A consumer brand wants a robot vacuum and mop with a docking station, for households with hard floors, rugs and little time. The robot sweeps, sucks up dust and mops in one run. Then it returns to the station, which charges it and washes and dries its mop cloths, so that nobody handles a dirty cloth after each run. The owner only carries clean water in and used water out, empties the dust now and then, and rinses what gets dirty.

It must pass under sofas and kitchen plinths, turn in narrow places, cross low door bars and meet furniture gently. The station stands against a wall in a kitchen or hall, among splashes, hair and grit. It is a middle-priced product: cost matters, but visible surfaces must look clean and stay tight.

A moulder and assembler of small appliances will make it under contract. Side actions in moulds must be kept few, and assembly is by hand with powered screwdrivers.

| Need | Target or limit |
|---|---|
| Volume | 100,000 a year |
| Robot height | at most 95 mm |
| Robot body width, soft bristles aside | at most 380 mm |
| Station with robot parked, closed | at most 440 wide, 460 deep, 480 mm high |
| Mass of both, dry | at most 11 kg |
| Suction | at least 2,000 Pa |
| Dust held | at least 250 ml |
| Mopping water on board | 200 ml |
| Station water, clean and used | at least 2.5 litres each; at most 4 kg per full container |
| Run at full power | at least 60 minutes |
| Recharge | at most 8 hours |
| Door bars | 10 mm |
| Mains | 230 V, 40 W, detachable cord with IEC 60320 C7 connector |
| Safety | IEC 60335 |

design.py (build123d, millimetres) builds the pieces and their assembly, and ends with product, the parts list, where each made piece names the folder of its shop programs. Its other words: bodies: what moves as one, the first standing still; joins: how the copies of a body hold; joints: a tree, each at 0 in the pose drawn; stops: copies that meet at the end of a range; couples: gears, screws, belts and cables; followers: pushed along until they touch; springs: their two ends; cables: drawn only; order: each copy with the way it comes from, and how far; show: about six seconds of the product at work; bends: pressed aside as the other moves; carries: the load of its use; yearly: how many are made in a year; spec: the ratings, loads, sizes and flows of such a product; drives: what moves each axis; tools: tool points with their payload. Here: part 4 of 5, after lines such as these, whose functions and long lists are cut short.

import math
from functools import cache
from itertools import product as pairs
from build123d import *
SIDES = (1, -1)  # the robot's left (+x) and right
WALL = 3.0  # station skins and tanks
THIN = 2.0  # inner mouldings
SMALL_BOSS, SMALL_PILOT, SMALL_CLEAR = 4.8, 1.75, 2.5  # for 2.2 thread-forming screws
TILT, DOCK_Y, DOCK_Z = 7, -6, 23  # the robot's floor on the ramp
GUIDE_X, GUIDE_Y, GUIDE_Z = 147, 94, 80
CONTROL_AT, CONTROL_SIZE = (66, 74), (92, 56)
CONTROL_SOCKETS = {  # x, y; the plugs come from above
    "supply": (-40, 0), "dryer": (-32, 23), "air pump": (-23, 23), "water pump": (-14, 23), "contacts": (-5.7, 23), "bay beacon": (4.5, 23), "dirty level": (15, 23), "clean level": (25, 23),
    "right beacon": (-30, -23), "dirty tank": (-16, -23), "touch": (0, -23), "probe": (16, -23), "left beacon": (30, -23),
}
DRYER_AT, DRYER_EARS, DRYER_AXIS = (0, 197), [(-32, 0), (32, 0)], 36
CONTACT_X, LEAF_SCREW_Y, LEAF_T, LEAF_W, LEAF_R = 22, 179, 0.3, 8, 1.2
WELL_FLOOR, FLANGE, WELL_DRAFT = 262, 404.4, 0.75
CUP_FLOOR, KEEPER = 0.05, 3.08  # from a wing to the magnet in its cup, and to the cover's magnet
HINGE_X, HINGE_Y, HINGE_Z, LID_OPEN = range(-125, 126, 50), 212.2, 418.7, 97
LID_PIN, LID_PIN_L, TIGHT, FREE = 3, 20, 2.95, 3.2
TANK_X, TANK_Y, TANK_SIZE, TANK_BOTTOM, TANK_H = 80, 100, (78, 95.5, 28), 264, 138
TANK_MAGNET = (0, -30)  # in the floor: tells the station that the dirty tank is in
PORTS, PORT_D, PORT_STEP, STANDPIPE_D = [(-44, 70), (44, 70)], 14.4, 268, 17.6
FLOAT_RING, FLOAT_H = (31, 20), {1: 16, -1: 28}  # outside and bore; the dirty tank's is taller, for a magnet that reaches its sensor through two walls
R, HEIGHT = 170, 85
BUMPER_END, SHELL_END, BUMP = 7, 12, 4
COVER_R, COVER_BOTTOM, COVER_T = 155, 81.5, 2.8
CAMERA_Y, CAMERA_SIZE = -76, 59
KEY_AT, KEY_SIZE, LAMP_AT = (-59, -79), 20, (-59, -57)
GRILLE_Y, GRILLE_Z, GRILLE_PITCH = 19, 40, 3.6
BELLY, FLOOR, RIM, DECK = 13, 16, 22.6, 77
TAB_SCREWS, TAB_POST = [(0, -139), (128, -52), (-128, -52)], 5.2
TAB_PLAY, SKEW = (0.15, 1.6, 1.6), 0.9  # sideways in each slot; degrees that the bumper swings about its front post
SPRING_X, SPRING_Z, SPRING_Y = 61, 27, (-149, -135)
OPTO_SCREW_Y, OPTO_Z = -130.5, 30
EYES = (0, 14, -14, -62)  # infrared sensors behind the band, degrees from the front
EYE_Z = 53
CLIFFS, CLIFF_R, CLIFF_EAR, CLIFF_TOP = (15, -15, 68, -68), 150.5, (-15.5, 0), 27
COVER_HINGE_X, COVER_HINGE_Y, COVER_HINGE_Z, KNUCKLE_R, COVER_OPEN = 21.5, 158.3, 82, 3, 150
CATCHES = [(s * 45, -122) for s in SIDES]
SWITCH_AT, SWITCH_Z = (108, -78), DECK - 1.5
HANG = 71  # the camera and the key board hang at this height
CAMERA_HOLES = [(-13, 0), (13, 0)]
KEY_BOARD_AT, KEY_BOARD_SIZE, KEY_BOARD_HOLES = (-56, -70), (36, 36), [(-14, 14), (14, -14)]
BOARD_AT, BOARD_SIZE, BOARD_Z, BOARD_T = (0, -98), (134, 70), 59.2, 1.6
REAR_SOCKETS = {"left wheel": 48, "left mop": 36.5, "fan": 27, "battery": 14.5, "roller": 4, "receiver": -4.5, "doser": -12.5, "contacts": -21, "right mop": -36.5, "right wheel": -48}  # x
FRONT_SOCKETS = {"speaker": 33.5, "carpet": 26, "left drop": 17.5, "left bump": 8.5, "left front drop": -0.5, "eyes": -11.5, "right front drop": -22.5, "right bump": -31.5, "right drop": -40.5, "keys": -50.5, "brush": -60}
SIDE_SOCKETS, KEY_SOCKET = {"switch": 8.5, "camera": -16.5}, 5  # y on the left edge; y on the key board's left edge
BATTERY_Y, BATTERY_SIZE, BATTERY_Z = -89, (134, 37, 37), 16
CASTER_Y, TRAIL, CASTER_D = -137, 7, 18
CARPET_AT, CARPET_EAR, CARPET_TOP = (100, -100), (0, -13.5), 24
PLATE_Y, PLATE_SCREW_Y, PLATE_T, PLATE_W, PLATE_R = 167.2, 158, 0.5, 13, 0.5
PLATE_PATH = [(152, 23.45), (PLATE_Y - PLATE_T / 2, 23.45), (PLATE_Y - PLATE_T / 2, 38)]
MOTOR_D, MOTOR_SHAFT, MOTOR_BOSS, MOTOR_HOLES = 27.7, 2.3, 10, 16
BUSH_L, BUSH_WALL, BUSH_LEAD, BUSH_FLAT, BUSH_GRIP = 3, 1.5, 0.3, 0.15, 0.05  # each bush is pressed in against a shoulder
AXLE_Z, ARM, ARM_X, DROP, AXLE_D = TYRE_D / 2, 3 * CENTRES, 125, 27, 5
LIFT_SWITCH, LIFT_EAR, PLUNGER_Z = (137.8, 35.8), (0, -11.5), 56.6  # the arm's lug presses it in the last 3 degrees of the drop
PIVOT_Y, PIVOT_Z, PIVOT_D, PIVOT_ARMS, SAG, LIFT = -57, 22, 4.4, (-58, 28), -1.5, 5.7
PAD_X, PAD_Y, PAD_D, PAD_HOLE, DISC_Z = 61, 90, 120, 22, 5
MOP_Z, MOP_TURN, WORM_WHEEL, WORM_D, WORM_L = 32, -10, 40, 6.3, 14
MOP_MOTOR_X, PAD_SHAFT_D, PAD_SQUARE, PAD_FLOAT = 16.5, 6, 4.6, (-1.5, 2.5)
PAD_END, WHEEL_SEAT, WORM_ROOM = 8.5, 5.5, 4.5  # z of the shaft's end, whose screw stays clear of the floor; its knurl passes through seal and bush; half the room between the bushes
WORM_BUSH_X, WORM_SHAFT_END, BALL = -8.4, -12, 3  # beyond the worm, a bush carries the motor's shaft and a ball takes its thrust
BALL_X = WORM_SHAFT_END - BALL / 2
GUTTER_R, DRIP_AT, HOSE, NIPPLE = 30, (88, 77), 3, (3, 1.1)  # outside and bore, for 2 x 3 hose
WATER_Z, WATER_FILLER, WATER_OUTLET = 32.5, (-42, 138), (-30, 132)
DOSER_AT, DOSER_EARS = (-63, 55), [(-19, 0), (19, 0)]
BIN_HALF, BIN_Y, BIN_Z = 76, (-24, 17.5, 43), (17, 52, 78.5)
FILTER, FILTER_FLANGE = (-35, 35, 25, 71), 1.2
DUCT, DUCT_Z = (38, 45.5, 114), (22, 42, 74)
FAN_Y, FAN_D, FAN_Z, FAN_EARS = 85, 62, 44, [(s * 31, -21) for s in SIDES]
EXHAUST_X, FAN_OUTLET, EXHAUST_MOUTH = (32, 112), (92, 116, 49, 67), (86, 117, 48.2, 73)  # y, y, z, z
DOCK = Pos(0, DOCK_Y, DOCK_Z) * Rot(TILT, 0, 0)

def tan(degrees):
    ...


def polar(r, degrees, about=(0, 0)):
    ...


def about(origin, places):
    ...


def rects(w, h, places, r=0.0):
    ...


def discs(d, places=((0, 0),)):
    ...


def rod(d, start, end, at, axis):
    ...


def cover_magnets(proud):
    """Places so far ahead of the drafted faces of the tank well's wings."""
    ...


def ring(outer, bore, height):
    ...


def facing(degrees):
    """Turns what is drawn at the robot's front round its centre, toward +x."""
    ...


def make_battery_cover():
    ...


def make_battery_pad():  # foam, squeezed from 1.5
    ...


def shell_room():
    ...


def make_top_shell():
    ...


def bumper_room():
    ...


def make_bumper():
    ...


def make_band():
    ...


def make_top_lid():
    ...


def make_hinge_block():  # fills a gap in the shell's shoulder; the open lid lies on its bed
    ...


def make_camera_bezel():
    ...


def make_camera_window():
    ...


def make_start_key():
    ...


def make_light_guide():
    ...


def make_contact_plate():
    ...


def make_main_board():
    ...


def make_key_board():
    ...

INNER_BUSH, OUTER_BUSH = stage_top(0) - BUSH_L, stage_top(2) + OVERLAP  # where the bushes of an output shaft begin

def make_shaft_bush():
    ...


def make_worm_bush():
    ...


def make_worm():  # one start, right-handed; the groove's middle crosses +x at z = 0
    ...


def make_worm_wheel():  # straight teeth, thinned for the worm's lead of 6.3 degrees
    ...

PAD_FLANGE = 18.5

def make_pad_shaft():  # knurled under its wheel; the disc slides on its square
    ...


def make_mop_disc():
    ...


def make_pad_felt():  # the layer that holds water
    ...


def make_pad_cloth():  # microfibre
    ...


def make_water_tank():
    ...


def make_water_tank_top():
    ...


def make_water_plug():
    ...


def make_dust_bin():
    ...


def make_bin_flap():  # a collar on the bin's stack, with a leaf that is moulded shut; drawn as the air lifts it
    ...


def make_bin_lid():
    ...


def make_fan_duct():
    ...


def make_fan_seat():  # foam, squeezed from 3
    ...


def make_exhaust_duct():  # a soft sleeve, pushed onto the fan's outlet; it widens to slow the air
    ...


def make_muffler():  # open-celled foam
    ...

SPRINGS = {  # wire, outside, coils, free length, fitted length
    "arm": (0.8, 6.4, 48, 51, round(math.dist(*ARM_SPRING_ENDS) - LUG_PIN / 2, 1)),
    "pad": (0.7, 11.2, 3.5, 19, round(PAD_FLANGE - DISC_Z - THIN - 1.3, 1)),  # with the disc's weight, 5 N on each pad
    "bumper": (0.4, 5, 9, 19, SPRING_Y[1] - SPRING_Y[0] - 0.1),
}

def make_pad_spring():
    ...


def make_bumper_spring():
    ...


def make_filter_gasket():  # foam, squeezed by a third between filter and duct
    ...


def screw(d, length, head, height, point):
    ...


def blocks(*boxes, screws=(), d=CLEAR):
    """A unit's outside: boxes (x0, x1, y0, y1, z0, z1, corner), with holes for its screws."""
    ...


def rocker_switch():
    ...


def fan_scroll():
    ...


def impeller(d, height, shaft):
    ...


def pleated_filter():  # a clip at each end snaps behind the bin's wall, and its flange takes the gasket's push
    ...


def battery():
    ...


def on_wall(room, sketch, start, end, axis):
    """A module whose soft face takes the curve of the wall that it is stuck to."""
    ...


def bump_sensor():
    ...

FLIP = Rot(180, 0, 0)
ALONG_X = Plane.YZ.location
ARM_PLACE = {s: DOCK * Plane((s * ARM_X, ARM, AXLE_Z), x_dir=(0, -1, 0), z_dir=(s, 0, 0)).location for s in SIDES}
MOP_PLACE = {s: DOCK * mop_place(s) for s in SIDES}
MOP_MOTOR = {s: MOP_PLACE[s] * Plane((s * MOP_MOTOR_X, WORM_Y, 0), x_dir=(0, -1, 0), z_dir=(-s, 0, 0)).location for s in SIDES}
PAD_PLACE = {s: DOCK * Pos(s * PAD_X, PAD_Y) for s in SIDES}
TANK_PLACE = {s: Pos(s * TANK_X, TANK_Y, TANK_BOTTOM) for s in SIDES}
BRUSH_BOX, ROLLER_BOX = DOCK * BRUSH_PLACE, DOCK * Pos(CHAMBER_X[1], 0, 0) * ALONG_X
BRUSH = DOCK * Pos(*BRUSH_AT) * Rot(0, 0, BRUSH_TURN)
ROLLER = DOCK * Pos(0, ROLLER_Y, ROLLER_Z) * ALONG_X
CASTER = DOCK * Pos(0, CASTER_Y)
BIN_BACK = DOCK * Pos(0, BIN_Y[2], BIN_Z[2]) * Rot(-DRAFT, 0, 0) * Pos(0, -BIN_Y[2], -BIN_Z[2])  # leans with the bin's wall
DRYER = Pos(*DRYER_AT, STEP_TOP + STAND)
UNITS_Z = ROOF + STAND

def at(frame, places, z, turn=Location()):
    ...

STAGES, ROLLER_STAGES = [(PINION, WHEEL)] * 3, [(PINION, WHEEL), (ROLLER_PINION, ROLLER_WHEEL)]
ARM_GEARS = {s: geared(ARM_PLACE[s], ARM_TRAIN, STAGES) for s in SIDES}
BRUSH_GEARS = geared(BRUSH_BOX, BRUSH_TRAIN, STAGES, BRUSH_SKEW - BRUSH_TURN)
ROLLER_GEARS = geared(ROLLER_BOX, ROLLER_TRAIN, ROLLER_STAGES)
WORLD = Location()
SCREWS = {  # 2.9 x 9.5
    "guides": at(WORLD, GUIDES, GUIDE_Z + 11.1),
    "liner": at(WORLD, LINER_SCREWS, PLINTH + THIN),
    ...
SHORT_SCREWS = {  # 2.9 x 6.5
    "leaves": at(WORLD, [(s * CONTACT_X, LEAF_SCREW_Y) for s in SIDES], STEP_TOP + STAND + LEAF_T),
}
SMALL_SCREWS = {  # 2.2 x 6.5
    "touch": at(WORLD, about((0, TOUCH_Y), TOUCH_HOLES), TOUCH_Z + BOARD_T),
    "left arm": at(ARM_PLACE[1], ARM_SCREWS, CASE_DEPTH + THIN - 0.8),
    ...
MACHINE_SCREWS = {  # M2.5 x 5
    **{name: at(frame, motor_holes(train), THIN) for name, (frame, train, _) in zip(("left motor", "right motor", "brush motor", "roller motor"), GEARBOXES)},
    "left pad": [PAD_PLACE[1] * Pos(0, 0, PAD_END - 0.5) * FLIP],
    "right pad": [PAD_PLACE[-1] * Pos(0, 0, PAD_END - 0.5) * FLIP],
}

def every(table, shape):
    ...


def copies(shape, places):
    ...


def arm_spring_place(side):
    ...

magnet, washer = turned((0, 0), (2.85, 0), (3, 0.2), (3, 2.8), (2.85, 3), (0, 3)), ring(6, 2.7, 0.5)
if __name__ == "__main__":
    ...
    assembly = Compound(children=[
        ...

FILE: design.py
        *copies(make_worm(), [p * Pos(0, 0, MOP_MOTOR_X) for p in MOP_MOTOR.values()]),  # Worm
        *copies(make_worm_bush(), [p * Pos(0, 0, MOP_MOTOR_X - WORM_BUSH_X + 0.05) for p in MOP_MOTOR.values()]),  # Worm bush
        *copies(Solid.make_sphere(BALL / 2), [p * Pos(0, 0, MOP_MOTOR_X - BALL_X) for p in MOP_MOTOR.values()]),  # Thrust ball
        *copies(make_worm_wheel(), MOP_PLACE.values()),  # Worm wheel
        *copies(make_shaft_bush(), [p * Pos(0, 0, -WORM_ROOM - BUSH_L) for p in MOP_PLACE.values()] + [BRUSH_BOX * Pos(0, 0, OUTER_BUSH)]),  # Shaft bush
        *copies(ring(12, PAD_SHAFT_D, 3), [p * Pos(0, 0, -11.6) for p in MOP_PLACE.values()]),  # Lip seal
        *copies(make_pad_shaft(), PAD_PLACE.values()),  # Pad shaft
        *copies(make_pad_spring(), [p * Pos(0, 0, DISC_Z + THIN + 1.3) for p in PAD_PLACE.values()]),  # Pad spring
        *copies(make_mop_disc(), PAD_PLACE.values()),  # Mop disc
        *copies(ring(PAD_D - 6, 2 * GUTTER_R + 10, 0.5), [p * Pos(0, 0, DISC_Z - 0.5) for p in PAD_PLACE.values()]),  # Hook tape
        *copies(ring(PAD_D - 4, 2 * GUTTER_R + 8, 0.5), [p * Pos(0, 0, DISC_Z - 1) for p in PAD_PLACE.values()]),  # Loop tape
        *copies(make_pad_felt(), [p * Pos(0, 0, 2) for p in PAD_PLACE.values()]),  # Pad felt
        *copies(make_pad_cloth(), PAD_PLACE.values()),  # Pad cloth
        DOCK * Pos(*DOSER_AT, DUCT_Z[0]) * blocks((-22.5, 22.5, -3.5, 3.5, 0, THIN, 2), (-14, 14, -7.5, 7.5, -3, 15, 4), *((x - 1.3, x + 1.3, -1.3, 1.3, 15, 20, 1.2) for x in (-8, 0, 8)), screws=DOSER_EARS),  # Dosing pump-1
        DOCK * make_water_tank(),  # Water tank-1
        DOCK * make_water_tank_top(),  # Water tank top-1
        DOCK * Pos(*WATER_FILLER, DECK + 1) * make_water_plug(),  # Water plug-1
        DOCK * make_fan_duct(),  # Fan duct-1
        DOCK * Pos(0, FAN_Y, DUCT_Z[1]) * make_fan_seat(),  # Fan seat-1
        DOCK * fan_scroll(),  # Fan-1
        DOCK * Pos(0, FAN_Y, 53) * impeller(54, 10.2, 6.6),  # Impeller-1
        DOCK * make_exhaust_duct(),  # Exhaust duct-1
        DOCK * Pos(EXHAUST_X[1] - 10, 0) * ALONG_X * make_muffler(),  # Muffler-1
        DOCK * make_dust_bin(),  # Dust bin-1
        DOCK * make_bin_flap(),  # Bin flap-1
        DOCK * make_bin_lid(),  # Bin lid-1
        BIN_BACK * pleated_filter(),  # Filter-1
        BIN_BACK * Pos(0, BIN_Y[2] + FILTER_FLANGE + 3, 0) * Rot(90, 0, 0) * make_filter_gasket(),  # Filter gasket-1
        DOCK * Pos(0, BATTERY_Y, BATTERY_Z) * battery(),  # Battery-1
        DOCK * Pos(0, BATTERY_Y, BATTERY_Z + BATTERY_SIZE[2] - 0.5) * make_battery_pad(),  # Battery pad-1
        DOCK * make_battery_cover(),  # Battery cover-1
        DOCK * Pos(*BOARD_AT, BOARD_Z) * make_main_board(),  # Main board-1
        *copies(make_bumper_spring(), [DOCK * Pos(s * SPRING_X, SPRING_Y[0], SPRING_Z) * Rot(-90, 0, 0) for s in SIDES]),  # Bumper spring
        *copies(bump_sensor(), at(DOCK, [(s * SPRING_X, OPTO_SCREW_Y) for s in SIDES], OPTO_Z)),  # Bump sensor
        *copies(make_contact_plate(), [DOCK * Pos(s * CONTACT_X, 0) for s in SIDES]),  # Contact plate
        DOCK * Pos(0, PLATE_SCREW_Y - 4, PLATE_PATH[0][1] - PLATE_T / 2) * blocks((-4, 4, -3, 6, 0, 1, 1), (-7, 7, 5, 14.5, 0, 6.6, 1), (-7, 7, 11.2, 14.5, 0, 11.6, 1), screws=[(0, 0)], d=SMALL_CLEAR),  # Docking receiver-1
        DOCK * make_top_shell(),  # Top shell-1
        DOCK * Pos(0, CAMERA_Y, HANG) * (blocks((-16, 16, -2.9, 2.9, -BOARD_T, 0, 2), (-7, 7, -8, 8, -BOARD_T, 0, 1), (-5, 5, -5, 5, 0, 3.9, 1), screws=CAMERA_HOLES, d=SMALL_CLEAR) + rod(8, 3, 10.5, (0, 0), "z")),  # Camera-1
        DOCK * Pos(0, CAMERA_Y) * make_camera_bezel(),  # Camera bezel-1
        DOCK * Pos(0, CAMERA_Y, HEIGHT - 1.4) * make_camera_window(),  # Camera window-1
        DOCK * Pos(*KEY_BOARD_AT, HANG - BOARD_T) * make_key_board(),  # Key board-1
        DOCK * Pos(*KEY_AT, HANG) * (blocks((-3, 3, -3, 3, 0, 2, 0.5)) - rod(3.1, 1.2, 2, (0, 0), "z")),  # Key switch-1
        DOCK * Pos(*KEY_AT, HANG) * rod(3, 1.5, 2.5, (0, 0), "z"),  # Key plunger-1
        DOCK * Pos(*KEY_AT) * make_start_key(),  # Start key-1
        DOCK * Pos(*LAMP_AT) * make_light_guide(),  # Light guide-1
        DOCK * Pos(*SWITCH_AT, SWITCH_Z) * rocker_switch(),  # Power switch-1
        DOCK * on_wall(shell_room(), discs(26, [(GRILLE_Y + 13.5, GRILLE_Z + 14)]), 158, R, "x"),  # Speaker-1
        DOCK * make_bumper(),  # Bumper-1
        DOCK * make_band(),  # Band-1
        *copies(on_wall(bumper_room(), rects(14, 11, [(0, EYE_Z)]), -R, 6.5 - R, "y"), [DOCK * facing(a) for a in EYES]),  # Obstacle sensor
        DOCK * make_top_lid(),  # Top lid-1
        DOCK * make_hinge_block(),  # Hinge block-1
        *copies(magnet, at(DOCK, CATCHES, DECK - 1) + at(DOCK, CATCHES, HEIGHT - COVER_T - 3) + [Pos(place) * Rot(90, 0, 0) for place in cover_magnets(KEEPER) + cover_magnets(CUP_FLOOR)] + at(TANK_PLACE[-1], [TANK_MAGNET], 0)),  # Magnet
        *copies(ring(12, 2.7, 0.5), at(DOCK, TAB_SCREWS, DECK + 2.4)),  # Tab washer
        *copies(washer, [p * Pos(0, 0, PAD_END - 0.5) for p in PAD_PLACE.values()]),  # Washer
        *every(SCREWS, screw(2.9, 9.5, 5.5, 2.4, 2.3)),  # Screw
        *every(SHORT_SCREWS, screw(2.9, 6.5, 5.5, 2.4, 2.3)),  # Short screw
        *every(SMALL_SCREWS, screw(2.2, 6.5, 4.2, 1.8, 1.8)),  # Small screw
        *every(MACHINE_SCREWS, screw(2.5, 5, 5, 2.1, 0.3)),  # Machine screw
    ])


# The product


def pt(place, x=0.0, y=0.0, z=0.0):
    return [round(v, 3) for v in (place * Pos(x, y, z)).position]


def way(place, x, y, z):
    return [round(v, 5) for v in (place * Pos(x, y, z)).position - place.position]


def named(piece, *numbers):
    return [f"{piece}-{n}" for n in numbers or (1,)]


def ones(*pieces, n=1):
    return [f"{piece}-{n}" for piece in pieces]


def screws(*uses):
    """The names of the screws that serve these uses."""
    tables = {"Screw": SCREWS, "Short screw": SHORT_SCREWS, "Small screw": SMALL_SCREWS, "Machine screw": MACHINE_SCREWS}
    return [f"{piece}-{k + 1}" for piece, table in tables.items() for k, use in enumerate(u for u, places in table.items() for _ in places) if use in uses]


def put(what, source=None, travel=60):
    return {"put": what if isinstance(what, list) else [what], **({"from": source, "travel": travel} if source else {})}


def group(name, *steps, source, travel=80):
    """Built aside, then put in as one."""
    return [{"group": name, "steps": list(steps)}, put("@" + name, source, travel)]


def hinge(name, on, moves, place, axis=(0, 0, 1), **more):
    return {"name": name, "type": "hinge", "on": on, "moves": moves, "at": pt(place), "axis": way(place, *axis), **more}


def slide(name, on, moves, place, axis, travel, **more):
    return {"name": name, "type": "slide", "on": on, "moves": moves, "at": pt(place), "axis": way(place, *axis), "range": list(travel), **more}


def made(material, finish, *pieces, **more):
    return {piece: {"folder": piece.lower().replace(" ", "_"), "material": material, "finish": finish, **more} for piece in pieces}


def bought(piece, name, finish="black plastic", grams=None, **more):
    return {piece: {"bought": name, "finish": finish, **({"grams": grams} if grams else {}), **more}}


def bought_motor(piece, rotor, name, grams):
    tapped = [{"male": False, "d": 2.5, "pitch": 0.45, "from": [0, s * MOTOR_HOLES / 2, 0], "to": [0, s * MOTOR_HOLES / 2, -4]} for s in SIDES]
    return {**bought(piece, name, "zinc steel", grams, threads=tapped), **bought(rotor, name, "steel", 1.5)}


WHITE, GREY, DARK, BLACK, IVORY = "#f5f6fa plastic", "#b9bcc2 plastic", "#33353a plastic", "#101114 plastic", "#ece7d6 plastic"
PIECES = {
    **made("ABS", WHITE, "Base", "Fascia", "Left panel", "Right panel", "Front cover", "Station lid", "Top shell", "Bumper", "Start key"),
    **made("PC-ABS", WHITE, "Top lid"),
    **made("ABS", GREY, "Wash tray", "Tank handle", "Seal keeper", "Left hood", "Right hood", "Wheel hub", "Roller frame", "Roller core", "Mop disc", "Fan duct"),
    **made("PBT-GF30 V0", GREY, "Left arm", "Right arm", "Arm cover", "Roller case", "Roller cover", "Brush case", "Brush cover"),  # the gearboxes: ABS would crack in their grease
    **made("PBT-GF30 V0", GREY, "Left mop case", "Left mop cover", "Right mop case", "Right mop cover"),
    **made("PA6-GF30", WHITE, "Hinge block"),
    **made("ABS V0", WHITE, "Rear shell"),
    **made("ABS V0", DARK, "Bay liner", "Tank well"),
    **made("PC-ABS V0", DARK, "Chassis", "Battery cover"),
    **made("ABS", DARK, "Roller guard", "Camera bezel", "Waste pipe", "Wash nozzle"),
    **made("ABS", "#a9c6dc plastic", "Tank", "Tank top", "Water tank", "Water tank top"),
    **made("PC", BLACK, "Top rim", "Oval window", "Band"),
    **made("PC", "clear", "Camera window", "Light guide", "Key lamp", "Dust bin", "Bin lid"),
    **made("acetal (POM)", IVORY, "Guide roller", "Step gear", "Second step gear", "Roller step gear", "Worm wheel", "Bearing cap", "Pivot cap", "Drive plug", "Idle plug"),
    **made("PA6", IVORY, "Pinion", "Axle gear", "Roller gear", "Brush gear", "Caster fork"),
    **made("PA6", BLACK, "Caster roller", "Brush hub"),
    **made("PP", DARK, "Pickup bell"),
    **made("TPE", "black rubber", "Tyre", "Exhaust duct"),
    **made("silicone", "black rubber", "Throat", "Bin flap"),
    **made("TPE", "#3f7fc4 rubber", "Roller blade"),
    **made("silicone", "#3f7fc4 rubber", "Tank cap", "Tank seal", "Water plug"),
    **made("foam", "black rubber", "Battery pad", "Fan seat", "Muffler", "Filter gasket"),
    **made("felt", "#e8e8e4 felt", "Pad felt"),
    **made("fabric", "#9aa0a8 fabric", "Pad cloth"),
    **made("stainless steel 304", "stainless steel", "Axle", "Caster spindle"),
    **made("stainless steel 304", "stainless steel", "Pad shaft", threads=[{"male": False, "d": 2.5, "pitch": 0.45, "from": [0, 0, PAD_END], "to": [0, 0, PAD_END + 5.5]}]),
    **made("sintered bronze", "bronze", "Axle bush", "Shaft bush", "Worm bush"),
    **made("brass C360", "brass", "Worm"),
    **made("brass C260", "nickel", "Contact plate"),
    **made("phosphor bronze", "nickel", "Dock contact", flexible=True),
    **made("spring steel", "steel", "Arm spring"),
    **made("stainless steel 304", "stainless steel", "Pad spring", "Bumper spring"),
    **made("FR4", "green", "Main board", "Key board", "Control board", "Touch board"),
    **bought_motor("Wheel motor", "Wheel rotor", "brushed DC motor RS-365 with knurled shaft, 14.4 V 4800 rpm 5 mN m, and Hall encoder", 62),
    **bought_motor("Brush motor", "Brush rotor", "brushed DC motor RS-365 with knurled shaft, 14.4 V 8400 rpm 3 mN m", 55),
    **bought_motor("Mop motor", "Mop rotor", "brushed DC motor RS-365 with long shaft, 14.4 V 7200 rpm 8 mN m", 58),
    **bought_motor("Roller motor", "Roller rotor", "brushed DC motor RS-385 with knurled shaft, 14.4 V 8000 rpm 10 mN m", 72),
    **bought("Fan", "brushless fan motor 14.4 V 18 W, 2200 Pa, with scroll, impeller and driver", WHITE, 105),
    **bought("Impeller", "brushless fan motor 14.4 V 18 W, 2200 Pa, with scroll, impeller and driver", GREY, 25),
    **bought("Dryer", "brushless fan motor 20 V 3 W, with scroll and impeller", BLACK, 35),
    **bought("Dryer wheel", "brushless fan motor 20 V 3 W, with scroll and impeller", BLACK, 15),
    **bought("Battery", "lithium-ion battery pack 4S2P, 14.4 V 5200 mAh, with protection board, thermistor and socket", "#2456a6 plastic", 400),
    **bought("Power supply", "enclosed power supply 100-240 V to 20 V 2 A, double insulated, with fuse", BLACK, 210),
    **bought("Mains inlet", "mains inlet IEC 60320 C8, 250 V 2.5 A, with screw flange and shrouded terminals", BLACK, 5),
    **bought("Water pump", "diaphragm water pump 20 V 4 W, 0.5 l/min, with twin outlet", GREY, 75),
    **bought("Air pump", "diaphragm vacuum pump 20 V 6 W, 4 l/min, with relief at 12 kPa", GREY, 95),
    **bought("Check valve", "spring check valve cartridge 14 x 16 with O-ring, opens at 10 kPa", WHITE, 2),
    **bought("Duckbill valve", "duckbill check valve cartridge 14 x 16 with O-ring, bore 8, opens at 0.2 kPa", WHITE, 2),
    **bought("Air membrane", "push-in PTFE membrane vent 12 with O-ring, passes air and stops water", WHITE, 1),
    **bought("Touch pad", "conductive foam pad 12 x 12", DARK, 0.1, material="foam"),
    **bought("Dosing pump", "two-way peristaltic dosing pump 5 V 1 W, with check valves", GREY, 25),
    **bought("Float", "polypropylene float with ring magnet", WHITE, 4.5),  # hollow: 2.3 g of shell and 2.2 g of magnet, in 7 ml
    **bought("Tall float", "polypropylene float with NdFeB ring magnet 29 x 22 x 2.5, N35", WHITE, 8.9),  # hollow: 3.6 g of shell and 5.3 g of magnet, in 12 ml
    **bought("Level sensor", "Hall switch module 5 V, trips at 1 mT", BLACK, 2),
    **bought("Level probe", "water level switch module 5 V, with two stainless pins", BLACK, 4),
    **bought("Side beacon", "infrared emitter module 5 V", BLACK, 6),
    **bought("Bay beacon", "infrared docking beacon 5 V, with receiver", BLACK, 3),
    **bought("Drop sensor", "infrared cliff sensor 3.3 V, with clear cover", DARK, 5),
    **bought("Carpet sensor", "ultrasonic carpet sensor 300 kHz 5 V", "aluminium", 5),
    **bought("Obstacle sensor", "infrared distance sensor 3.3 V", BLACK, 2),
    **bought("Bump sensor", "slotted photo-interrupter module 3.3 V", BLACK, 2),
    **bought("Docking receiver", "infrared receiver module 3.3 V, with emitter", BLACK, 2),
    **bought("Lift switch", "microswitch in holder, 30 V 0.1 A", BLACK, 3),
    **bought("Lift plunger", "microswitch in holder, 30 V 0.1 A", "#c0281e plastic", 0.05),
    **bought("Camera", "wide-angle camera module 3.3 V, VGA, parallel bus on an 18-way flat cable", BLACK, 6),
    **bought("Speaker", "speaker 8 ohm 1 W, with foam face", BLACK, 12),
    **bought("Key switch", "tactile switch 6 x 6, 12 V 50 mA", BLACK, 0.2),
    **bought("Key plunger", "tactile switch 6 x 6, 12 V 50 mA", BLACK, 0.05),
    **bought("Power switch", "SWITCH rocker", "#c0281e plastic"),
    **bought("Filter", "pleated HEPA filter cassette 70 x 46 x 10, with two clips, mesh and foam prefilter", "#f2f0e8 plastic", 12),
    **bought("Tuft", "nylon bristle tuft", BLACK, 0.6, material="PA6", flexible=True),
    **bought("Bristle strip", "nylon strip brush, 152 long", BLACK, 2, material="PA6", flexible=True),
    **bought("Hook tape", "hook-and-loop fastener, die-cut ring", BLACK, 2, material="fabric"),
    **bought("Loop tape", "hook-and-loop fastener, die-cut ring", GREY, 2, material="fabric"),
    **bought("Lip seal", "shaft seal 6 x 12 x 3 NBR", "black rubber", 0.5, material="rubber NBR"),
    **{piece: {"bought": f"centre-knurled grooved pin ISO 8742, 3 x {length}", "finish": "stainless steel", "material": "stainless steel 304"} for piece, length in {"Lid pin": 20, "Caster pin": 20, "Roller pin": 16}.items()},
    **{piece: {"bought": name} for piece, name in {"Foot": "FOOT 16x3", "Port seal": "ORING 11x2", "Magnet": "MAGNET 6x3", "Gear pin": "ISO2338 2x18", "Roller gear pin": "ISO2338 2x14"}.items()},
    # The machine screws are bought with a nylon locking patch, which their name leaves out
    **{piece: {"bought": name, "finish": "stainless steel", "material": "stainless steel 304"} for piece, name in {
        "Washer": "ISO7089 M2.5", "Wide washer": "ISO7089 M4", "Tab washer": "large flat washer 2.7 x 12 x 0.5", "Thrust ball": "BALL 3",
        "Screw": "TAPPING 2.9x9.5", "Short screw": "TAPPING 2.9x6.5", "Small screw": "TAPPING 2.2x6.5", "Machine screw": "ISO7045 M2.5x5"}.items()},
}

UP, DOWN, AHEAD, BEHIND, LEFT, RIGHT = [0, 0, 1], [0, 0, -1], [0, -1, 0], [0, 1, 0], [1, 0, 0], [-1, 0, 0]
ABOVE, BELOW, BEFORE, ASTERN = (way(DOCK, *v) for v in (UP, DOWN, AHEAD, BEHIND))  # as the robot stands
HANDS = [(1, 1, "left"), (-1, 2, "right")]  # side, number of its copies, name
BODIES, JOINTS, JOINS, STOPS, COUPLES, FOLLOWERS, COILS, DRIVES = {"station": []}, [], [], [], [], [], [], []


def joined(how, piece, *others):
    JOINS.extend([other, piece, how] for other in others)


def gear_train(name, body, places, counts, members, meshes):
    """Joints and couples from the output, whose joint is name, back to the motor. members, meshes: the copies on each shaft, and the gear among them."""
    driver = name
    for k in reversed(range(len(counts))):
        shaft = f"{name} gear {k}" if k else f"{name} rotor"
        BODIES[shaft] = members[k]
        JOINTS.append(hinge(shaft, body, shaft, places[k]))
        COUPLES.append({"follows": shaft, "drive": driver, "ratio": -counts[k][1] / counts[k][0], "between": meshes[k : k + 2]})
        driver = shaft


def bushed(housing, bush, side):
    """A bush is pressed into its housing, from that side."""
    joined("press", housing, bush)
    return [put(housing), put(bush, side, 20)]


def gearing(case, source, stator, rotor, pinion, motor_screws, pins, gears, cover, bush):
    """A gearbox: the motor from behind, the rest from the open side, and last the cover with its bush. case: its first steps."""
    behind = [-v for v in source]
    joined("press", rotor, pinion)
    inside = [put(what, source, 30) for what in (motor_screws, pinion, pins, *gears)]
    return [*case, put([stator, rotor], behind, 40), *inside, *group(f"{cover} with bush", *bushed(cover, bush, behind), source=source, travel=30)]


def wheel_module(s, n, hand):
    case, out, bushes = f"{hand.title()} arm-1", [s, 0, 0], named("Axle bush", 2 * n - 1, 2 * n)
    cover, stator, rotor, pinion, gear, axle, hub, tyre, coil = ones("Arm cover", "Wheel motor", "Wheel rotor", "Pinion", "Axle gear", "Axle", "Wheel hub", "Tyre", "Arm spring", n=n)
    pins, steps, hood = named("Gear pin", 2 * n - 1, 2 * n), ones("Step gear", "Second step gear", n=n), f"{hand.title()} hood-1"
    arm, wheel = f"{hand} arm", f"{hand} wheel"
    BODIES[arm], BODIES[wheel] = [case, cover, stator, *pins, *bushes, *screws(arm, f"{hand} motor")], [gear, axle, hub, tyre]
    JOINTS.append(hinge(arm, "robot", arm, ARM_PLACE[s], (0, 0, s), range=[0, DROP], holds_by="load", after=UNDOCKED))
    JOINTS.append(hinge(wheel, arm, wheel, ARM_GEARS[s][3], (0, 0, s)))
    gear_train(wheel, arm, [g * (FLIP if s < 0 else WORLD) for g in ARM_GEARS[s]], STAGES, [[rotor, pinion], steps[:1], steps[1:]], [pinion, *steps, gear])
    STOPS.extend({"joint": arm, "at": a, "between": [case, hood]} for a in (0, DROP))
    BODIES[f"{hand} plunger"] = [f"Lift plunger-{n}"]
    JOINTS.append(slide(f"{hand} plunger", "robot", f"{hand} plunger", DOCK * Pos(s * LIFT_SWITCH[0], LIFT_SWITCH[1] + 5, PLUNGER_Z), AHEAD, (0, 1.5), holds_by=ones("Lift plunger", "Lift switch", n=n)))
    FOLLOWERS.append({"joint": f"{hand} plunger", "between": [f"Lift plunger-{n}", case], "toward": -1})
    COILS.append({"copy": coil, "from": [arm, pt(arm_spring_place(s))], "to": ["robot", pt(arm_spring_place(s), 0, 0, SPRINGS["arm"][4])]})
    DRIVES.append({"joint": wheel, "by": [stator, rotor], "rated": 0.2, "peak": 0.7, "speed": 480})
    joined("press", axle, gear, hub), joined("press", hub, tyre)
    first = gearing(bushed(case, bushes[0], out), out, stator, rotor, pinion, screws(f"{hand} motor"), pins, [steps[0], axle, steps[1], gear], cover, bushes[1])
    rest = group(f"{hand} tyre", put(hub), put(tyre, out, 25), source=[-s, 0, 0], travel=30)
    return [*group(arm, *first, put(screws(arm), out, 30), *rest, source=ABOVE), put(hood, ABOVE)]

def mop_drive(s, n, hand):
    case, cover, bushes = f"{hand.title()} mop case-1", f"{hand.title()} mop cover-1", (f"Shaft bush-{n}", f"Axle bush-{6 + n}")
    stator, rotor, worm, wheel, seal, shaft, outboard, ball = ones("Mop motor", "Mop rotor", "Worm", "Worm wheel", "Lip seal", "Pad shaft", "Worm bush", "Thrust ball", n=n)
    pad, name = ones("Mop disc", "Hook tape", "Loop tape", "Pad felt", "Pad cloth", n=n), f"{hand} pad"
    BODIES[name], BODIES[f"{hand} disc"], BODIES[f"{hand} worm"] = [shaft, wheel, f"Washer-{n}", *screws(name)], pad, [rotor, worm]
    JOINTS.append(hinge(name, "robot", name, PAD_PLACE[s]))
    JOINTS.append(slide(f"{hand} pad float", name, f"{hand} disc", PAD_PLACE[s] * Pos(0, 0, 12), UP, PAD_FLOAT, holds_by="load", after=UNDOCKED))
    JOINTS.append(hinge(f"{hand} worm", "robot", f"{hand} worm", MOP_MOTOR[s], (0, 0, -s)))
    COUPLES.append({"follows": f"{hand} worm", "drive": name, "ratio": WORM_WHEEL, "between": [worm, wheel]})
    STOPS.extend({"joint": f"{hand} pad float", "at": z, "between": [pad[0], other]} for z, other in zip(PAD_FLOAT, (f"Washer-{n}", shaft)))
    COILS.append({"copy": f"Pad spring-{n}", "from": [f"{hand} disc", pt(PAD_PLACE[s], 0, 0, PAD_FLANGE - SPRINGS["pad"][4])], "to": [name, pt(PAD_PLACE[s], 0, 0, PAD_FLANGE)]})
    DRIVES.append({"joint": name, "by": [stator, rotor], "rated": 0.17, "peak": 0.5, "speed": 1080})
    joined("press", case, seal), joined("press", shaft, wheel), joined("press", rotor, worm)
    joined("glue", pad[0], pad[1]), joined("sew", pad[3], pad[2], pad[4])
    steps = [*bushed(case, bushes[0], ABOVE), put(seal, BELOW, 20), put(shaft, BELOW, 40), put([wheel, ball], ABOVE, 20)]
    steps += group(f"{hand} worm", put([stator, rotor]), *(put(what, way(MOP_MOTOR[s], *UP), 25) for what in (worm, outboard)), source=ABOVE, travel=30)
    steps += group(f"{cover} with bush", *bushed(cover, bushes[1], BELOW), source=ABOVE, travel=30)
    return group(f"{hand} mop drive", *steps, source=ABOVE)


def mop_pad(n, hand):
    disc, hook, loop, felt, cloth = ones("Mop disc", "Hook tape", "Loop tape", "Pad felt", "Pad cloth", n=n)
    steps = [put(what, BELOW, 20) for what in (f"Pad spring-{n}", disc, f"Washer-{n}", screws(f"{hand} pad"), hook)]
    return steps + group(f"{hand} cloth", put(felt), put(cloth, BELOW, 10), put(loop, ABOVE, 10), source=BELOW, travel=20)


def roller_unit():
    frame, case, core, gear, step = ones("Roller frame", "Roller case", "Roller core", "Roller gear", "Roller step gear")
    strips = named("Roller blade", 1, 2, 3) + named("Bristle strip", 1, 2, 3)
    BODIES["roller frame"] = [frame, case, *named("Axle bush", 5, 6), *ones("Roller cover", "Roller motor", "Roller gear pin", "Roller guard", "Throat", "Bearing cap"), *screws("roller case", "roller cover", "roller motor")]
    BODIES["roller"] = [core, gear, *strips, *ones("Drive plug", "Idle plug", "Roller pin")]
    JOINTS.append(hinge("roller lift", "robot", "roller frame", DOCK * Pos(0, PIVOT_Y, PIVOT_Z), LEFT, range=[SAG, LIFT], holds_by="load", after=UNDOCKED))
    JOINTS.append(hinge("roller", "roller frame", "roller", ROLLER))
    gear_train("roller", "roller frame", ROLLER_GEARS, ROLLER_STAGES, [["Roller rotor-1", "Pinion-4"], [step]], ["Pinion-4", step, gear])
    STOPS.extend({"joint": "roller lift", "at": a, "between": [piece, "Chassis-1"]} for a, piece in ((SAG, frame), (LIFT, "Roller guard-1")))
    DRIVES.append({"joint": "roller", "by": ones("Roller motor", "Roller rotor"), "rated": 0.055, "peak": 0.2, "speed": 7200})
    joined("press", core, "Drive plug-1", "Idle plug-1"), joined("press", "Idle plug-1", "Roller pin-1")
    joined("press", frame, "Throat-1"), joined("snap", frame, "Roller guard-1")
    roller = [put(core), put(strips, LEFT, 160), put("Drive plug-1", LEFT, 15), *(put(what, RIGHT, 20) for what in ones("Idle plug", "Roller pin", "Bearing cap"))]
    box = gearing(bushed(case, "Axle bush-5", LEFT), LEFT, "Roller motor-1", "Roller rotor-1", "Pinion-4", screws("roller motor"), ["Roller gear pin-1"], [step, gear], "Roller cover-1", "Axle bush-6")
    box.append(put(screws("roller cover"), LEFT, 30))
    steps = [put(frame), *group("roller", *roller, source=BELOW, travel=50), *group("roller gearbox", *box, source=LEFT, travel=50), put(screws("roller case"), LEFT, 20), put("Throat-1", ABOVE, 15)]
    return [*group("roller unit", *steps, source=ABOVE), put(named("Pivot cap", 1, 2), ABOVE), put(screws("pivots"), ABOVE)]


def brush_unit():
    steps, gear = ones("Step gear", "Second step gear", n=3), "Brush gear-1"
    BODIES["side brush"] = [gear, "Brush hub-1", *named("Tuft", 1, 2), *screws("brush hub")]
    JOINTS.append(hinge("side brush", "robot", "side brush", BRUSH))
    gear_train("side brush", "robot", [g * FLIP for g in BRUSH_GEARS], STAGES, [["Brush rotor-1", "Pinion-3"], steps[:1], steps[1:]], ["Pinion-3", *steps, gear])
    DRIVES.append({"joint": "side brush", "by": ones("Brush motor", "Brush rotor"), "rated": 0.1, "peak": 0.3, "speed": 840})
    joined("glue", "Brush hub-1", *named("Tuft", 1, 2))
    box = gearing([put("Brush case-1")], BELOW, "Brush motor-1", "Brush rotor-1", "Pinion-3", screws("brush motor"), named("Gear pin", 5, 6, 7), [*steps, gear], "Brush cover-1", "Shaft bush-3")
    return [*group("brush gearbox", *box, source=ABOVE), put(screws("brush"), ABOVE)]


def tank(s, n, hand):
    tub, top, seal, handle, cap, duckbill = ones("Tank", "Tank top", "Tank seal", "Tank handle", "Tank cap", "Duckbill valve", n=n)
    name, buoy, inside, under = (("clean", "Float-1", "Pickup bell-1", "Check valve-1"), ("dirty", "Tall float-1", "Air membrane-1", "Magnet-13"))[n - 1]
    rise = TANK_H - WALL - FLOAT_H[s]
    BODIES[f"{name} tank"], BODIES[f"{name} float"] = [tub, top, seal, handle, cap, inside, under, duckbill, *screws(f"{hand} handle")], [buoy]
    JOINTS.append(slide(f"{name} tank", "station", f"{name} tank", TANK_PLACE[s], UP, (0, 410), loose=True, after={"station lid": LID_OPEN}))
    JOINTS.append(slide(f"{name} float", f"{name} tank", f"{name} float", TANK_PLACE[s] * Pos(*PORTS[s > 0], 10), UP, (0, rise), holds_by="load", slack=True))
    STOPS.extend({"joint": f"{name} float", "at": z, "between": [buoy, other]} for z, other in ((0, tub), (rise, top)))
    joined("snap", tub, top), joined("press", tub, inside, duckbill), joined("press" if s > 0 else "glue", tub, under), joined("press", top, seal, cap)
    lid = group(f"{name} tank top", put(top), put(seal, DOWN, 25), put(handle, UP, 10), put(screws(f"{hand} handle"), UP, 20), source=UP, travel=25)
    return group(f"{name} tank", put(tub), put([buoy, inside], UP, 150), put([under, duckbill], DOWN, 35), *lid, put(cap, UP, 30), source=UP, travel=180)


def station():
    guides, magnets, keepers = named("Guide roller", 1, 2), named("Magnet", 5, 6, 7, 8), named("Magnet", 9, 10, 11, 12)
    pins, nozzles, rings = named("Lid pin", *range(1, len(HINGE_X) + 1)), [*named("Wash nozzle", 1, 2, 3), "Waste pipe-1", "Level probe-1"], named("Seal keeper", 1, 2, 3, 4)
    lamps, touch_pads = named("Key lamp", 1, 2, 3), named("Touch pad", 1, 2, 3)
    BODIES.update({"station lid": ["Station lid-1", *pins], "dryer": ["Dryer wheel-1"], "left guide": guides[:1], "right guide": guides[1:]})
    JOINTS.append(hinge("station lid", "station", "station lid", Pos(0, HINGE_Y, HINGE_Z), RIGHT, range=[0, LID_OPEN], holds_by="hand"))
    JOINTS.append(hinge("dryer", "station", "dryer", DRYER * Pos(0, 0, DRYER_AXIS), BEHIND))
    JOINTS.extend(hinge(f"{hand} guide", "station", f"{hand} guide", Pos(s * GUIDE_X, GUIDE_Y, GUIDE_Z + 5)) for s, _, hand in HANDS)
    STOPS.extend({"joint": "station lid", "at": a, "between": ones("Station lid", "Top rim")} for a in (0, LID_OPEN))
    DRIVES.append({"joint": "dryer", "by": ones("Dryer", "Dryer wheel"), "rated": 0.004, "peak": 0.008, "speed": 21000})
    joined("glue", "Base-1", *named("Foot", 1, 2, 3, 4)), joined("rests", "Base-1", "Wash tray-1")
    joined("glue", "Bay liner-1", "Bay beacon-1", *nozzles)
    joined("press", "Tank well-1", *named("Port seal", 1, 2, 3, 4)), joined("glue", "Tank well-1", *named("Level sensor", 1, 2, 3), *keepers, *rings)
    joined("glue", "Left panel-1", "Oval window-1"), joined("glue", "Right panel-1", "Oval window-2"), joined("glue", "Top rim-1", *lamps), joined("glue", "Touch board-1", *touch_pads)
    joined("glue", "Front cover-1", *magnets), joined("press", "Station lid-1", *pins)
    for keeper, magnet in zip(keepers, magnets):
        joined("magnet", keeper, magnet)
    down = lambda *what: [put(w, UP, 130) for w in what]
    hooked = lambda name, out, *steps: [{"group": name, "steps": list(steps)}, {"put": ["@" + name], "path": [[0, 0, 7], [70 * v for v in out]]}]
    return [
        put("Base-1"), put(named("Foot", 1, 2, 3, 4), DOWN, 10),
        *down(guides, named("Wide washer", 1, 2), screws("guides"), "Wash tray-1", "Bay liner-1", screws("liner"), named("Side beacon", 1, 2), screws("beacons")),
        put(named("Dock contact", 1, 2), BEHIND, 50), put("Bay beacon-1", BEHIND, 40),
        *down(nozzles, screws("leaves"), ones("Dryer", "Dryer wheel"), screws("dryer"), ones("Power supply", "Control board", "Water pump", "Air pump"), screws("units", "control")),
        put("Fascia-1", AHEAD, 250), *down(screws("fascia")),
        *group("well", put("Tank well-1"), put(named("Port seal", 1, 2, 3, 4), UP, 170), put(rings, UP, 170), put(named("Level sensor", 1, 2, 3), DOWN, 30), put(keepers, AHEAD, 10), source=UP, travel=60),
        put(screws("well"), UP, 180), *down("Touch board-1", screws("touch"), touch_pads),
        *hooked("left panel", LEFT, put("Left panel-1"), put("Oval window-1", LEFT, 10)),
        *hooked("right panel", RIGHT, put("Right panel-1"), put("Oval window-2", RIGHT, 10)),
        *hooked("rear shell", BEHIND, put("Rear shell-1"), put("Mains inlet-1", AHEAD, 25), put(screws("inlet"), AHEAD, 25)),
        *down(screws("skins")), *group("rim", put("Top rim-1"), put(lamps, DOWN, 10), source=UP), *down(screws("rim")),
        *(step for hand in HANDS for step in tank(*hand)),
        *down("Station lid-1"), {"put": pins, "path": [[LID_PIN_L + 1, 0, 0], [0, 25, 0]]},
        *group("front cover", put("Front cover-1"), put(magnets, BEHIND, 10), source=AHEAD),
    ]


def robot():
    eyes, cliffs, pins = named("Obstacle sensor", 1, 2, 3, 4), named("Drop sensor", 1, 2, 3, 4), named("Lid pin", len(HINGE_X) + 1, len(HINGE_X) + 2)
    BODIES["robot"] = [
        *ones("Chassis", "Carpet sensor", "Left hood", "Right hood", "Brush case", "Brush cover", "Brush motor", "Left mop case", "Left mop cover", "Right mop case", "Right mop cover"),
        *ones("Dosing pump", "Water tank", "Water tank top", "Water plug", "Fan duct", "Fan seat", "Fan", "Exhaust duct", "Muffler", "Battery", "Battery pad", "Battery cover", "Main board"),
        *ones("Docking receiver", "Top shell", "Camera", "Camera bezel", "Camera window", "Key board", "Key switch", "Light guide", "Power switch", "Speaker", "Hinge block"),
        *(c for piece in ("Arm spring", "Lift switch", "Pivot cap", "Mop motor", "Worm bush", "Thrust ball", "Lip seal", "Bumper spring", "Bump sensor", "Contact plate") for c in named(piece, 1, 2)),
        *cliffs, *named("Gear pin", 5, 6, 7), *named("Shaft bush", 1, 2, 3), *named("Axle bush", 7, 8), *named("Magnet", 1, 2), *named("Tab washer", 1, 2, 3),
        *screws("hoods", "mops", "brush", "brush motor", "pivots", "duct", "fan", "shell", "battery", "lift", "sensors", "bump", "plates", "board", "hung", "hinge", "tabs"),
    ]
    BODIES.update({
        "bumper": ["Bumper-1", "Band-1", *eyes], "robot lid": ["Top lid-1", *named("Magnet", 3, 4), *pins], "bin": ones("Dust bin", "Bin flap", "Bin lid", "Filter", "Filter gasket"), "impeller": ["Impeller-1"],
        "caster": ones("Caster fork", "Caster spindle"), "caster roller": ones("Caster roller", "Caster pin"), "start key": ones("Start key", "Key plunger"),
    })
    JOINTS.extend([
        {"name": "drive", "type": "turn-slide", "on": "station", "moves": "robot", "at": [0, round(DOCK_Y - DOCK_Z / tan(TILT), 1), 0], "axis": AHEAD, "about": LEFT, "range": {"slide": [0, OUT], "turn": [-TILT, 0]}, "loose": True},
        {**slide("bumper", "robot", "bumper", DOCK * Pos(*TAB_SCREWS[0], DECK), BEHIND, ()), "type": "turn-slide", "about": ABOVE, "range": {"slide": [0, BUMP], "turn": [-SKEW, SKEW]}, "after": {"bumper.slide": BUMP / 2}},
        hinge("robot lid", "robot", "robot lid", DOCK * Pos(0, COVER_HINGE_Y, COVER_HINGE_Z), RIGHT, range=[0, COVER_OPEN], holds_by="hand", after=UNDOCKED),  # shut, two pairs of magnets hold it
        slide("bin", "robot", "bin", DOCK * Pos(0, 10, DECK), UP, (0, 70), comes_out=True, holds_by="hand", after={**UNDOCKED, "robot lid": COVER_OPEN}),
        slide("start key", "robot", "start key", DOCK * Pos(*KEY_AT, DECK), DOWN, (0, 0.3), holds_by=ones("Key plunger", "Key switch")),
        hinge("fan", "robot", "impeller", DOCK * Pos(0, FAN_Y, 60)),
        hinge("caster swivel", "robot", "caster", CASTER * Pos(0, 0, 36)),
        hinge("caster roller", "caster", "caster roller", CASTER * Pos(0, TRAIL, CASTER_D / 2), LEFT),
    ])
    STOPS.extend({"joint": "bumper.slide", "at": y, "between": ones("Bumper", other)} for y, other in ((0, "Top shell"), (BUMP, "Chassis")))
    STOPS.extend({"joint": "robot lid", "at": a, "between": ones("Top lid", other)} for a, other in ((0, "Top shell"), (COVER_OPEN, "Hinge block")))
    COILS.extend({"copy": f"Bumper spring-{n}", "from": ["bumper", pt(DOCK, s * SPRING_X, SPRING_Y[0], SPRING_Z)], "to": ["robot", pt(DOCK, s * SPRING_X, SPRING_Y[0] + SPRINGS["bumper"][4], SPRING_Z)]} for s, n, _ in HANDS)
    DRIVES.append({"joint": "fan", "by": ones("Fan", "Impeller"), "rated": 0.009, "peak": 0.015, "speed": 90000})
    joined("press", "Caster fork-1", "Caster spindle-1"), joined("press", "Caster roller-1", "Caster pin-1"), joined("glue", "Battery-1", "Battery pad-1")
    joined("weld", "Water tank-1", "Water tank top-1"), joined("press", "Water tank top-1", "Water plug-1")
    joined("glue", "Fan duct-1", "Fan seat-1"), joined("press", "Exhaust duct-1", "Fan-1", "Muffler-1")
    joined("press", "Dust bin-1", "Bin flap-1"), joined("snap", "Dust bin-1", "Bin lid-1", "Filter-1"), joined("glue", "Filter-1", "Filter gasket-1")
    joined("glue", "Top shell-1", "Camera bezel-1", "Speaker-1", "Light guide-1", *named("Magnet", 1, 2)), joined("press", "Top shell-1", "Power switch-1")
    joined("glue", "Camera bezel-1", "Camera window-1"), joined("solder", "Key board-1", "Key switch-1"), joined("glue", "Bumper-1", "Band-1", *eyes)
    joined("glue", "Top lid-1", *named("Magnet", 3, 4)), joined("press", "Top lid-1", *pins)
    down, up = (lambda *what, source=source: [put(w, source, 70) for w in what] for source in (ABOVE, BELOW))
    shell = [
        put("Top shell-1"), *down("Camera bezel-1", "Camera window-1", ones("Power switch", "Hinge block"), named("Magnet", 1, 2)), put("Speaker-1", RIGHT, 15), *up(ones("Start key", "Light guide"), "Camera-1"),
        *group("key board", put("Key board-1"), put(ones("Key switch", "Key plunger"), ABOVE, 10), source=BELOW), *up(screws("hung", "hinge")),
    ]
    steps = [
        put("Chassis-1"), *down([*cliffs, "Carpet sensor-1"], screws("sensors")),
        *group("caster", put("Caster fork-1"), put("Caster roller-1", BELOW, 25), put("Caster pin-1", LEFT, 35), source=BELOW), *down("Caster spindle-1"),
        *(step for hand in HANDS for step in wheel_module(*hand)), *down(screws("hoods")),
        *(put(f"Arm spring-{n}", way(arm_spring_place(s), 0, 1, 0)) for s, n, _ in HANDS), *down(*(ones("Lift switch", "Lift plunger", n=n) for n in (1, 2)), screws("lift")),
        *roller_unit(), *brush_unit(),
        *(step for hand in HANDS for step in mop_drive(*hand)), *down(screws("mops")),
        *down(ones("Fan duct", "Dosing pump"), screws("duct"), "Fan seat-1"),
        *group("fan", put(ones("Fan", "Impeller")), put("Exhaust duct-1", LEFT, 15), put("Muffler-1", LEFT, 15), source=ABOVE), *down(screws("fan")),
        *down([*named("Contact plate", 1, 2), "Docking receiver-1", *named("Bumper spring", 1, 2)], named("Bump sensor", 1, 2), screws("plates", "bump"), "Main board-1", screws("board")),
        *group("water tank", put("Water tank-1"), put("Water tank top-1", ABOVE, 10), source=ABOVE),
        *group("top shell", *shell, source=ABOVE), *down(screws("shell"), "Water plug-1"),
        *group("bumper", put("Bumper-1"), put("Band-1", BEFORE, 170), *(put(eye, way(DOCK * facing(a), *BEHIND), 15) for eye, a in zip(eyes, EYES)), source=ABOVE), *down(named("Tab washer", 1, 2, 3), screws("tabs")),
        *group("bin", put("Dust bin-1"), put("Bin flap-1", ABOVE, 30), put("Filter-1", ASTERN, 15), put("Filter gasket-1", ASTERN, 10), put("Bin lid-1", ABOVE, 20), source=ABOVE),
        *group("robot lid", put("Top lid-1"), put(named("Magnet", 3, 4), BELOW, 10), source=ABOVE),
        *({"put": [pin], "path": [[-s * COVER_HINGE_X, 0, 0], way(DOCK, 0, 0, 10)]} for s, pin in zip(SIDES, pins)),
        *group("battery", put("Battery-1"), put("Battery pad-1", ABOVE, 10), source=BELOW), *up("Battery cover-1", screws("battery"), "Roller guard-1"),
        *group("side brush", put("Brush hub-1"), put(named("Tuft", 1, 2), BELOW, 10), source=BELOW), *up(screws("brush hub")),
        *(step for _, n, hand in HANDS for step in mop_pad(n, hand)),
    ]
    return group("robot", *steps, source=AHEAD, travel=OFF_RAMP)


OFF_RAMP, OUT = 380, 530  # so far the robot drives to leave the ramp, and to have room for its lid
UNDOCKED = {"drive.slide": OUT}
ORDER = station() + robot()
for n, (_, _, hand) in enumerate(HANDS, 1):
    BODIES[f"{hand} pad"].append(f"Pad spring-{n}")


# Cables and hoses

# Mains 100-240 V: inlet > sheathed two-core cable H03VV-F, held in its fork > power supply, which has its own fuse.
# 20 V 2 A: power supply > control board, fuse 2 A. A MOSFET each switches the water pump (0.2 A), the air pump (0.3 A), the dryer (0.15 A) and the
#   dock contacts (1 A; with shunt and resettable fuse, and only while the robot is on them), each on a two-core cable. Its 5 V 0.3 A converter feeds
#   the three beacons, the bay's infrared receiver, the two level sensors, the dirty tank's sensor, the basin's level probe and the touch board.
# 14.4 V 5 A: battery (three cores, with its thermistor) > slow fuse 5 A > power switch, which cuts all drives > main board. The contact plates feed its charger.
#   Wheels: an H-bridge each, limited to 0.7 A, which is 0.7 N m at the wheel; six cores take motor and encoder, and two more the lift switch.
#   Pads (1.3 A peak each), roller (2 A) and side brush (0.5 A): a 5 A MOSFET, a shunt and a resettable fuse each, on two cores; a jam is switched off
#   within half a second. Fan (1.3 A): its own driver; supply, PWM and tacho.
# 5 V 1.5 A, from the main board's converter, which the pack or the station feeds: dosing pump (MOSFET, 0.2 A), carpet sensor, and the speaker's amplifier.
# 3.3 V 0.7 A, from the 5 V: controller, gyro, camera and its processor with the radio, encoders, key board, the infrared link to the station, and the
#   drop, bump and obstacle sensors, each on its own input. One six-core lead runs to the bumper, and on from sensor to sensor.
# The leads of the top shell and the bumper lie in loops, so that they are plugged in while these stand 100 above their places.

# Clean water: tank > bell and standpipe > check valve > water pump > two nozzles > pools under the pads > tray. The tank draws air through its duckbill valve.
#   The pump runs only while the robot is docked, the dirty tank is in and not full, and the probe is dry.
# Waste: tray > sump > waste pipe > duckbill valve > dirty tank, which the air pump holds at 6 kPa under the room through the membrane; the lift takes 4.
# In the robot: water tank > dosing pump > a drip into each disc's gutter. Each hose is stretched over its nipple and tied; the ties are left out

BEND, RED = 3.6, "#c0281e rubber"  # a cable's bends, in diameters; the colour of plus


def leaves(place, out, straight):
    """A cable's end, and its first corner."""
    return [Vector(place), Vector(place) + Vector(out) * straight]


def enters(place, out, straight):
    return leaves(place, out, straight)[::-1]


def plug(name, straight):
    """At a socket of the main board."""
    w, h = BOARD_SIZE[0] / 2, BOARD_SIZE[1] / 2
    mouths = {n: ((w, y), LEFT) for n, y in SIDE_SOCKETS.items()}
    mouths |= {n: ((x, h), BEHIND) for n, x in REAR_SOCKETS.items()} | {n: ((x, -h), AHEAD) for n, x in FRONT_SOCKETS.items()}
    return leaves((*about(BOARD_AT, [mouths[name][0]])[0], BOARD_Z + (2.8 if name == "camera" else 4)), mouths[name][1], straight)


def upright(name, straight):
    """At a socket of the control board."""
    return leaves((*about(CONTROL_AT, [CONTROL_SOCKETS[name]])[0], UNITS_Z + 8), UP, straight)


def port(side, k, straight):
    """At a spigot under the tank well."""
    return leaves((*about((side * TANK_X, TANK_Y), PORTS)[k], WELL_FLOOR - 16), DOWN, straight)


def eye(k, up, straight):
    """At the back of an obstacle sensor, so far above its middle."""
    return leaves((*polar(R - 6.5, EYES[k] - 90), EYE_Z + up), polar(1, EYES[k] + 90), straight)


def cable(d, *path, to=None, finish="black rubber"):
    """Straight runs from end to end, bent round each corner. to: the moving body that carries its last bend."""
    corners = [*path[0], *(Vector(c) for c in path[1:-1]), *path[-1]]
    runs = [(b - a).normalized() for a, b in zip(corners, corners[1:])]
    stations = [(corners[0], runs[0])]
    for corner, before, after in zip(corners[1:], runs, runs[1:]):
        back = BEND * d * tan(before.get_angle(after) / 2)
        stations += [(corner - before * back, before), (corner + after * back, after)]
    stations = [s for k, s in enumerate(stations) if k == 0 or min((s[0] - other).length for other in (stations[k - 1][0], corners[-1])) > 1]
    through = [(to if (p - corners[-1]).length < 2 * BEND * d else None, p, run) for p, run in [*stations, (corners[-1], runs[-1])]]
    return {"d": d, "finish": finish, "through": through}


def abreast(d, thick, strands, *path, to=None):
    """Strands (offset, finish) side by side, along the way of a cable of diameter d."""
    middle = cable(d, *path, to=to)["through"]
    before, stations = middle[0][2], []
    across = before.cross(Vector(UP if abs(before.Z) < 0.9 else BEHIND))
    for body, p, run in middle:
        if before.get_angle(run) > 0.01:
            across = across.rotate(Axis((0, 0, 0), before.cross(run)), before.get_angle(run))
        stations.append((body, p, run, across))
        before = run
    return [{"d": thick, "finish": finish, "through": [(body, p + side * offset, run) for body, p, run, side in stations]} for offset, finish in strands]


def twin(d, *path, to=None):
    """A lead of two strands: plus with its signals, and minus."""
    return abreast(d, round(0.6 * d, 1), [(0.3 * d, RED), (-0.3 * d, "black rubber")], *path, to=to)


def triple(d, *path):
    """A lead of plus, signal and minus, at the pitch of its plug."""
    return abreast(d, 1, [(2, RED), (0, "#e8e8e4 rubber"), (-2, "black rubber")], *path)


def harness(body, frame, *cables):
    return [{**c, "through": [[to or body, pt(frame, *p), way(frame, *run)] for to, p, run in c["through"]]} for c in cables]


CABLES = harness(
    "robot", DOCK,
    *twin(2.4, plug("battery", 9), (65, -56, 56), (78, -80, 61), enters((BATTERY_SIZE[0] / 2 + 3, BATTERY_Y, BATTERY_Z + 10), LEFT, 9)),
    cable(1.8, plug("switch", 20), (108, -102, 44), (136, -72, 44), (118, -54, 50), (97, -66, 58), enters((SWITCH_AT[0] - 3.9, SWITCH_AT[1], 62), RIGHT, 9), finish=RED),
    cable(1.8, plug("switch", 24), (106, -62, 47), (130, -58, 46), (132, -80, 47), (114, -102, 55), enters((SWITCH_AT[0] + 3.5, SWITCH_AT[1] - 2.4, 62), AHEAD, 9), finish=RED),
    cable(1.6, plug("contacts", 3), (-63, -28, 49), (-81, 32, 46), (-46, 98, 43), (-27, 119, 30), enters((-CONTACT_X, 153, 23.7), UP, 6)),
    cable(1.6, plug("contacts", 11), (-56, -21, 49), (-81, 29, 41), (-74, 58, 42), (-43, 99, 41), (-18, 119, 30), enters((CONTACT_X, 153, 23.7), UP, 6), finish=RED),
    *twin(2.2, plug("left wheel", 3), (100, 9, 58), enters((89.7, ARM, 47), UP, 8), to="left arm"),
    *twin(2.2, plug("right wheel", 3), (-79, -19, 63), (-96, 23, 62), enters((-89.7, ARM, 47), UP, 7), to="right arm"),
    *twin(1.2, plug("left wheel", 4), (126, -46, 72), (139, -36, 71), enters((LIFT_SWITCH[0], LIFT_SWITCH[1] - 15.5, 68.8), AHEAD, 3)),
    *twin(1.2, plug("right wheel", 4), (-126, -46, 72), (-139, -36, 71), enters((-LIFT_SWITCH[0], LIFT_SWITCH[1] - 15.5, 68.8), AHEAD, 3)),
    cable(1.4, plug("left mop", 9), (88, -17, 71), (99, 73, 60), (123, 99, 36), enters((116.5, 106.8, MOP_Z), polar(1, MOP_TURN), 3)),
    cable(1.4, plug("left mop", 3), (93, -6, 56), (101, 77, 51), (120, 86, 38), enters((113.4, 89.1, MOP_Z), polar(1, MOP_TURN), 3), finish=RED),
    cable(1.4, plug("right mop", 9), (-92, -23, 49), (-99, 76, 55), (-124, 98, 39), enters((-116.5, 106.8, MOP_Z), polar(-1, -MOP_TURN), 3)),
    cable(1.4, plug("right mop", 3), (-92, -7, 60), (-101, 77, 53), (-120, 87, 38), enters((-113.4, 89.1, MOP_Z), polar(-1, -MOP_TURN), 3), finish=RED),
    cable(1.4, plug("roller", 3), enters((41.6, -37.1, 37.5), RIGHT, 7), to="roller frame"),
    cable(1.4, plug("roller", 9), enters((41.6, -50.9, 49.1), RIGHT, 1), to="roller frame", finish=RED),
    cable(1.4, plug("brush", 6), (-66, -137, 72), enters((-81.7, -71.3, 72.8), AHEAD, 1)),
    cable(1.4, plug("brush", 7), (-86, -133, 60), (-110, -94, 60), enters((-99.3, -66, 72.8), RIGHT, 8), finish=RED),
    *twin(2.2, plug("fan", 5), (79, -21, 63), (78, 41, 63), enters((24, FAN_Y - 6, 68.5), LEFT, 3)),
    *twin(1.4, plug("doser", 2), (-47, -21, 49), (-78, 22, 44), (-77, 43, 44), enters((-52, 50, 37), UP, 5)),
    *twin(1.4, plug("receiver", 3), (-47, -18, 48), (-83, 29, 49), (-43, 94, 40), (-15, 129, 26), enters((5, 159, 28), AHEAD, 2)),
    *twin(1.4, plug("carpet", 6), (44, -140, 52), (82, -135, 46), enters((*CARPET_AT, FLOOR + 11), UP, 3)),
    *twin(1.4, plug("left front drop", 4), enters((*polar(CLIFF_R, CLIFFS[0] - 90), 31), UP, 3)),
    *twin(1.4, plug("right front drop", 4), enters((*polar(CLIFF_R, CLIFFS[1] - 90), 31), UP, 2)),
    *twin(1.4, plug("left drop", 7), (42, -140, 50), (82, -137, 49), enters((*polar(CLIFF_R, CLIFFS[2] - 90), 31), UP, 5)),
    *twin(1.4, plug("right drop", 6), (-84, -135, 53), enters((*polar(CLIFF_R, CLIFFS[3] - 90), 31), UP, 5)),
    *twin(1.4, plug("left bump", 5), enters((SPRING_X + 3, -136, OPTO_Z + 1.6), UP, 3)),
    *twin(1.4, plug("right bump", 5), enters((-SPRING_X - 3, -136, OPTO_Z + 1.6), UP, 3)),
    *twin(1.4, plug("eyes", 6), (-48, -146, 66), (-50, -146, 48), (24, -150, 47), eye(1, -2, 6)[::-1], to="bumper"),
    *twin(1.4, plug("keys", 7), (-42, -141, 72.5), (30, -122, 72.5), (28, -62, 72.5), enters((-38, KEY_BOARD_AT[1] + KEY_SOCKET, HANG + 1.3), LEFT, 8)),
    cable(0.3, plug("camera", 31), (98, -114.5, 71), (0, -114.5, 71), enters((0, CAMERA_Y - 8, HANG - 0.8), AHEAD, 5), finish="#e8e8e4 plastic"),
    *twin(1.4, plug("speaker", 9), (48, -143, 55), (82, -137, 54), (143, -70, 54), (151, -38, 48), enters((158, GRILLE_Y + 13.5, GRILLE_Z + 14), RIGHT, 5)),
    cable(HOSE, leaves((*WATER_OUTLET, WATER_Z - 4), DOWN, 11), (-33, 117, 18), (-50, 60, 57), enters((*DOSER_AT, 42), UP, 7), finish="clear"),
    cable(HOSE, leaves((DOSER_AT[0] + 8, DOSER_AT[1], 42), UP, 19), (11, 58, 71), enters((*DRIP_AT, 23), UP, 7), finish="clear"),
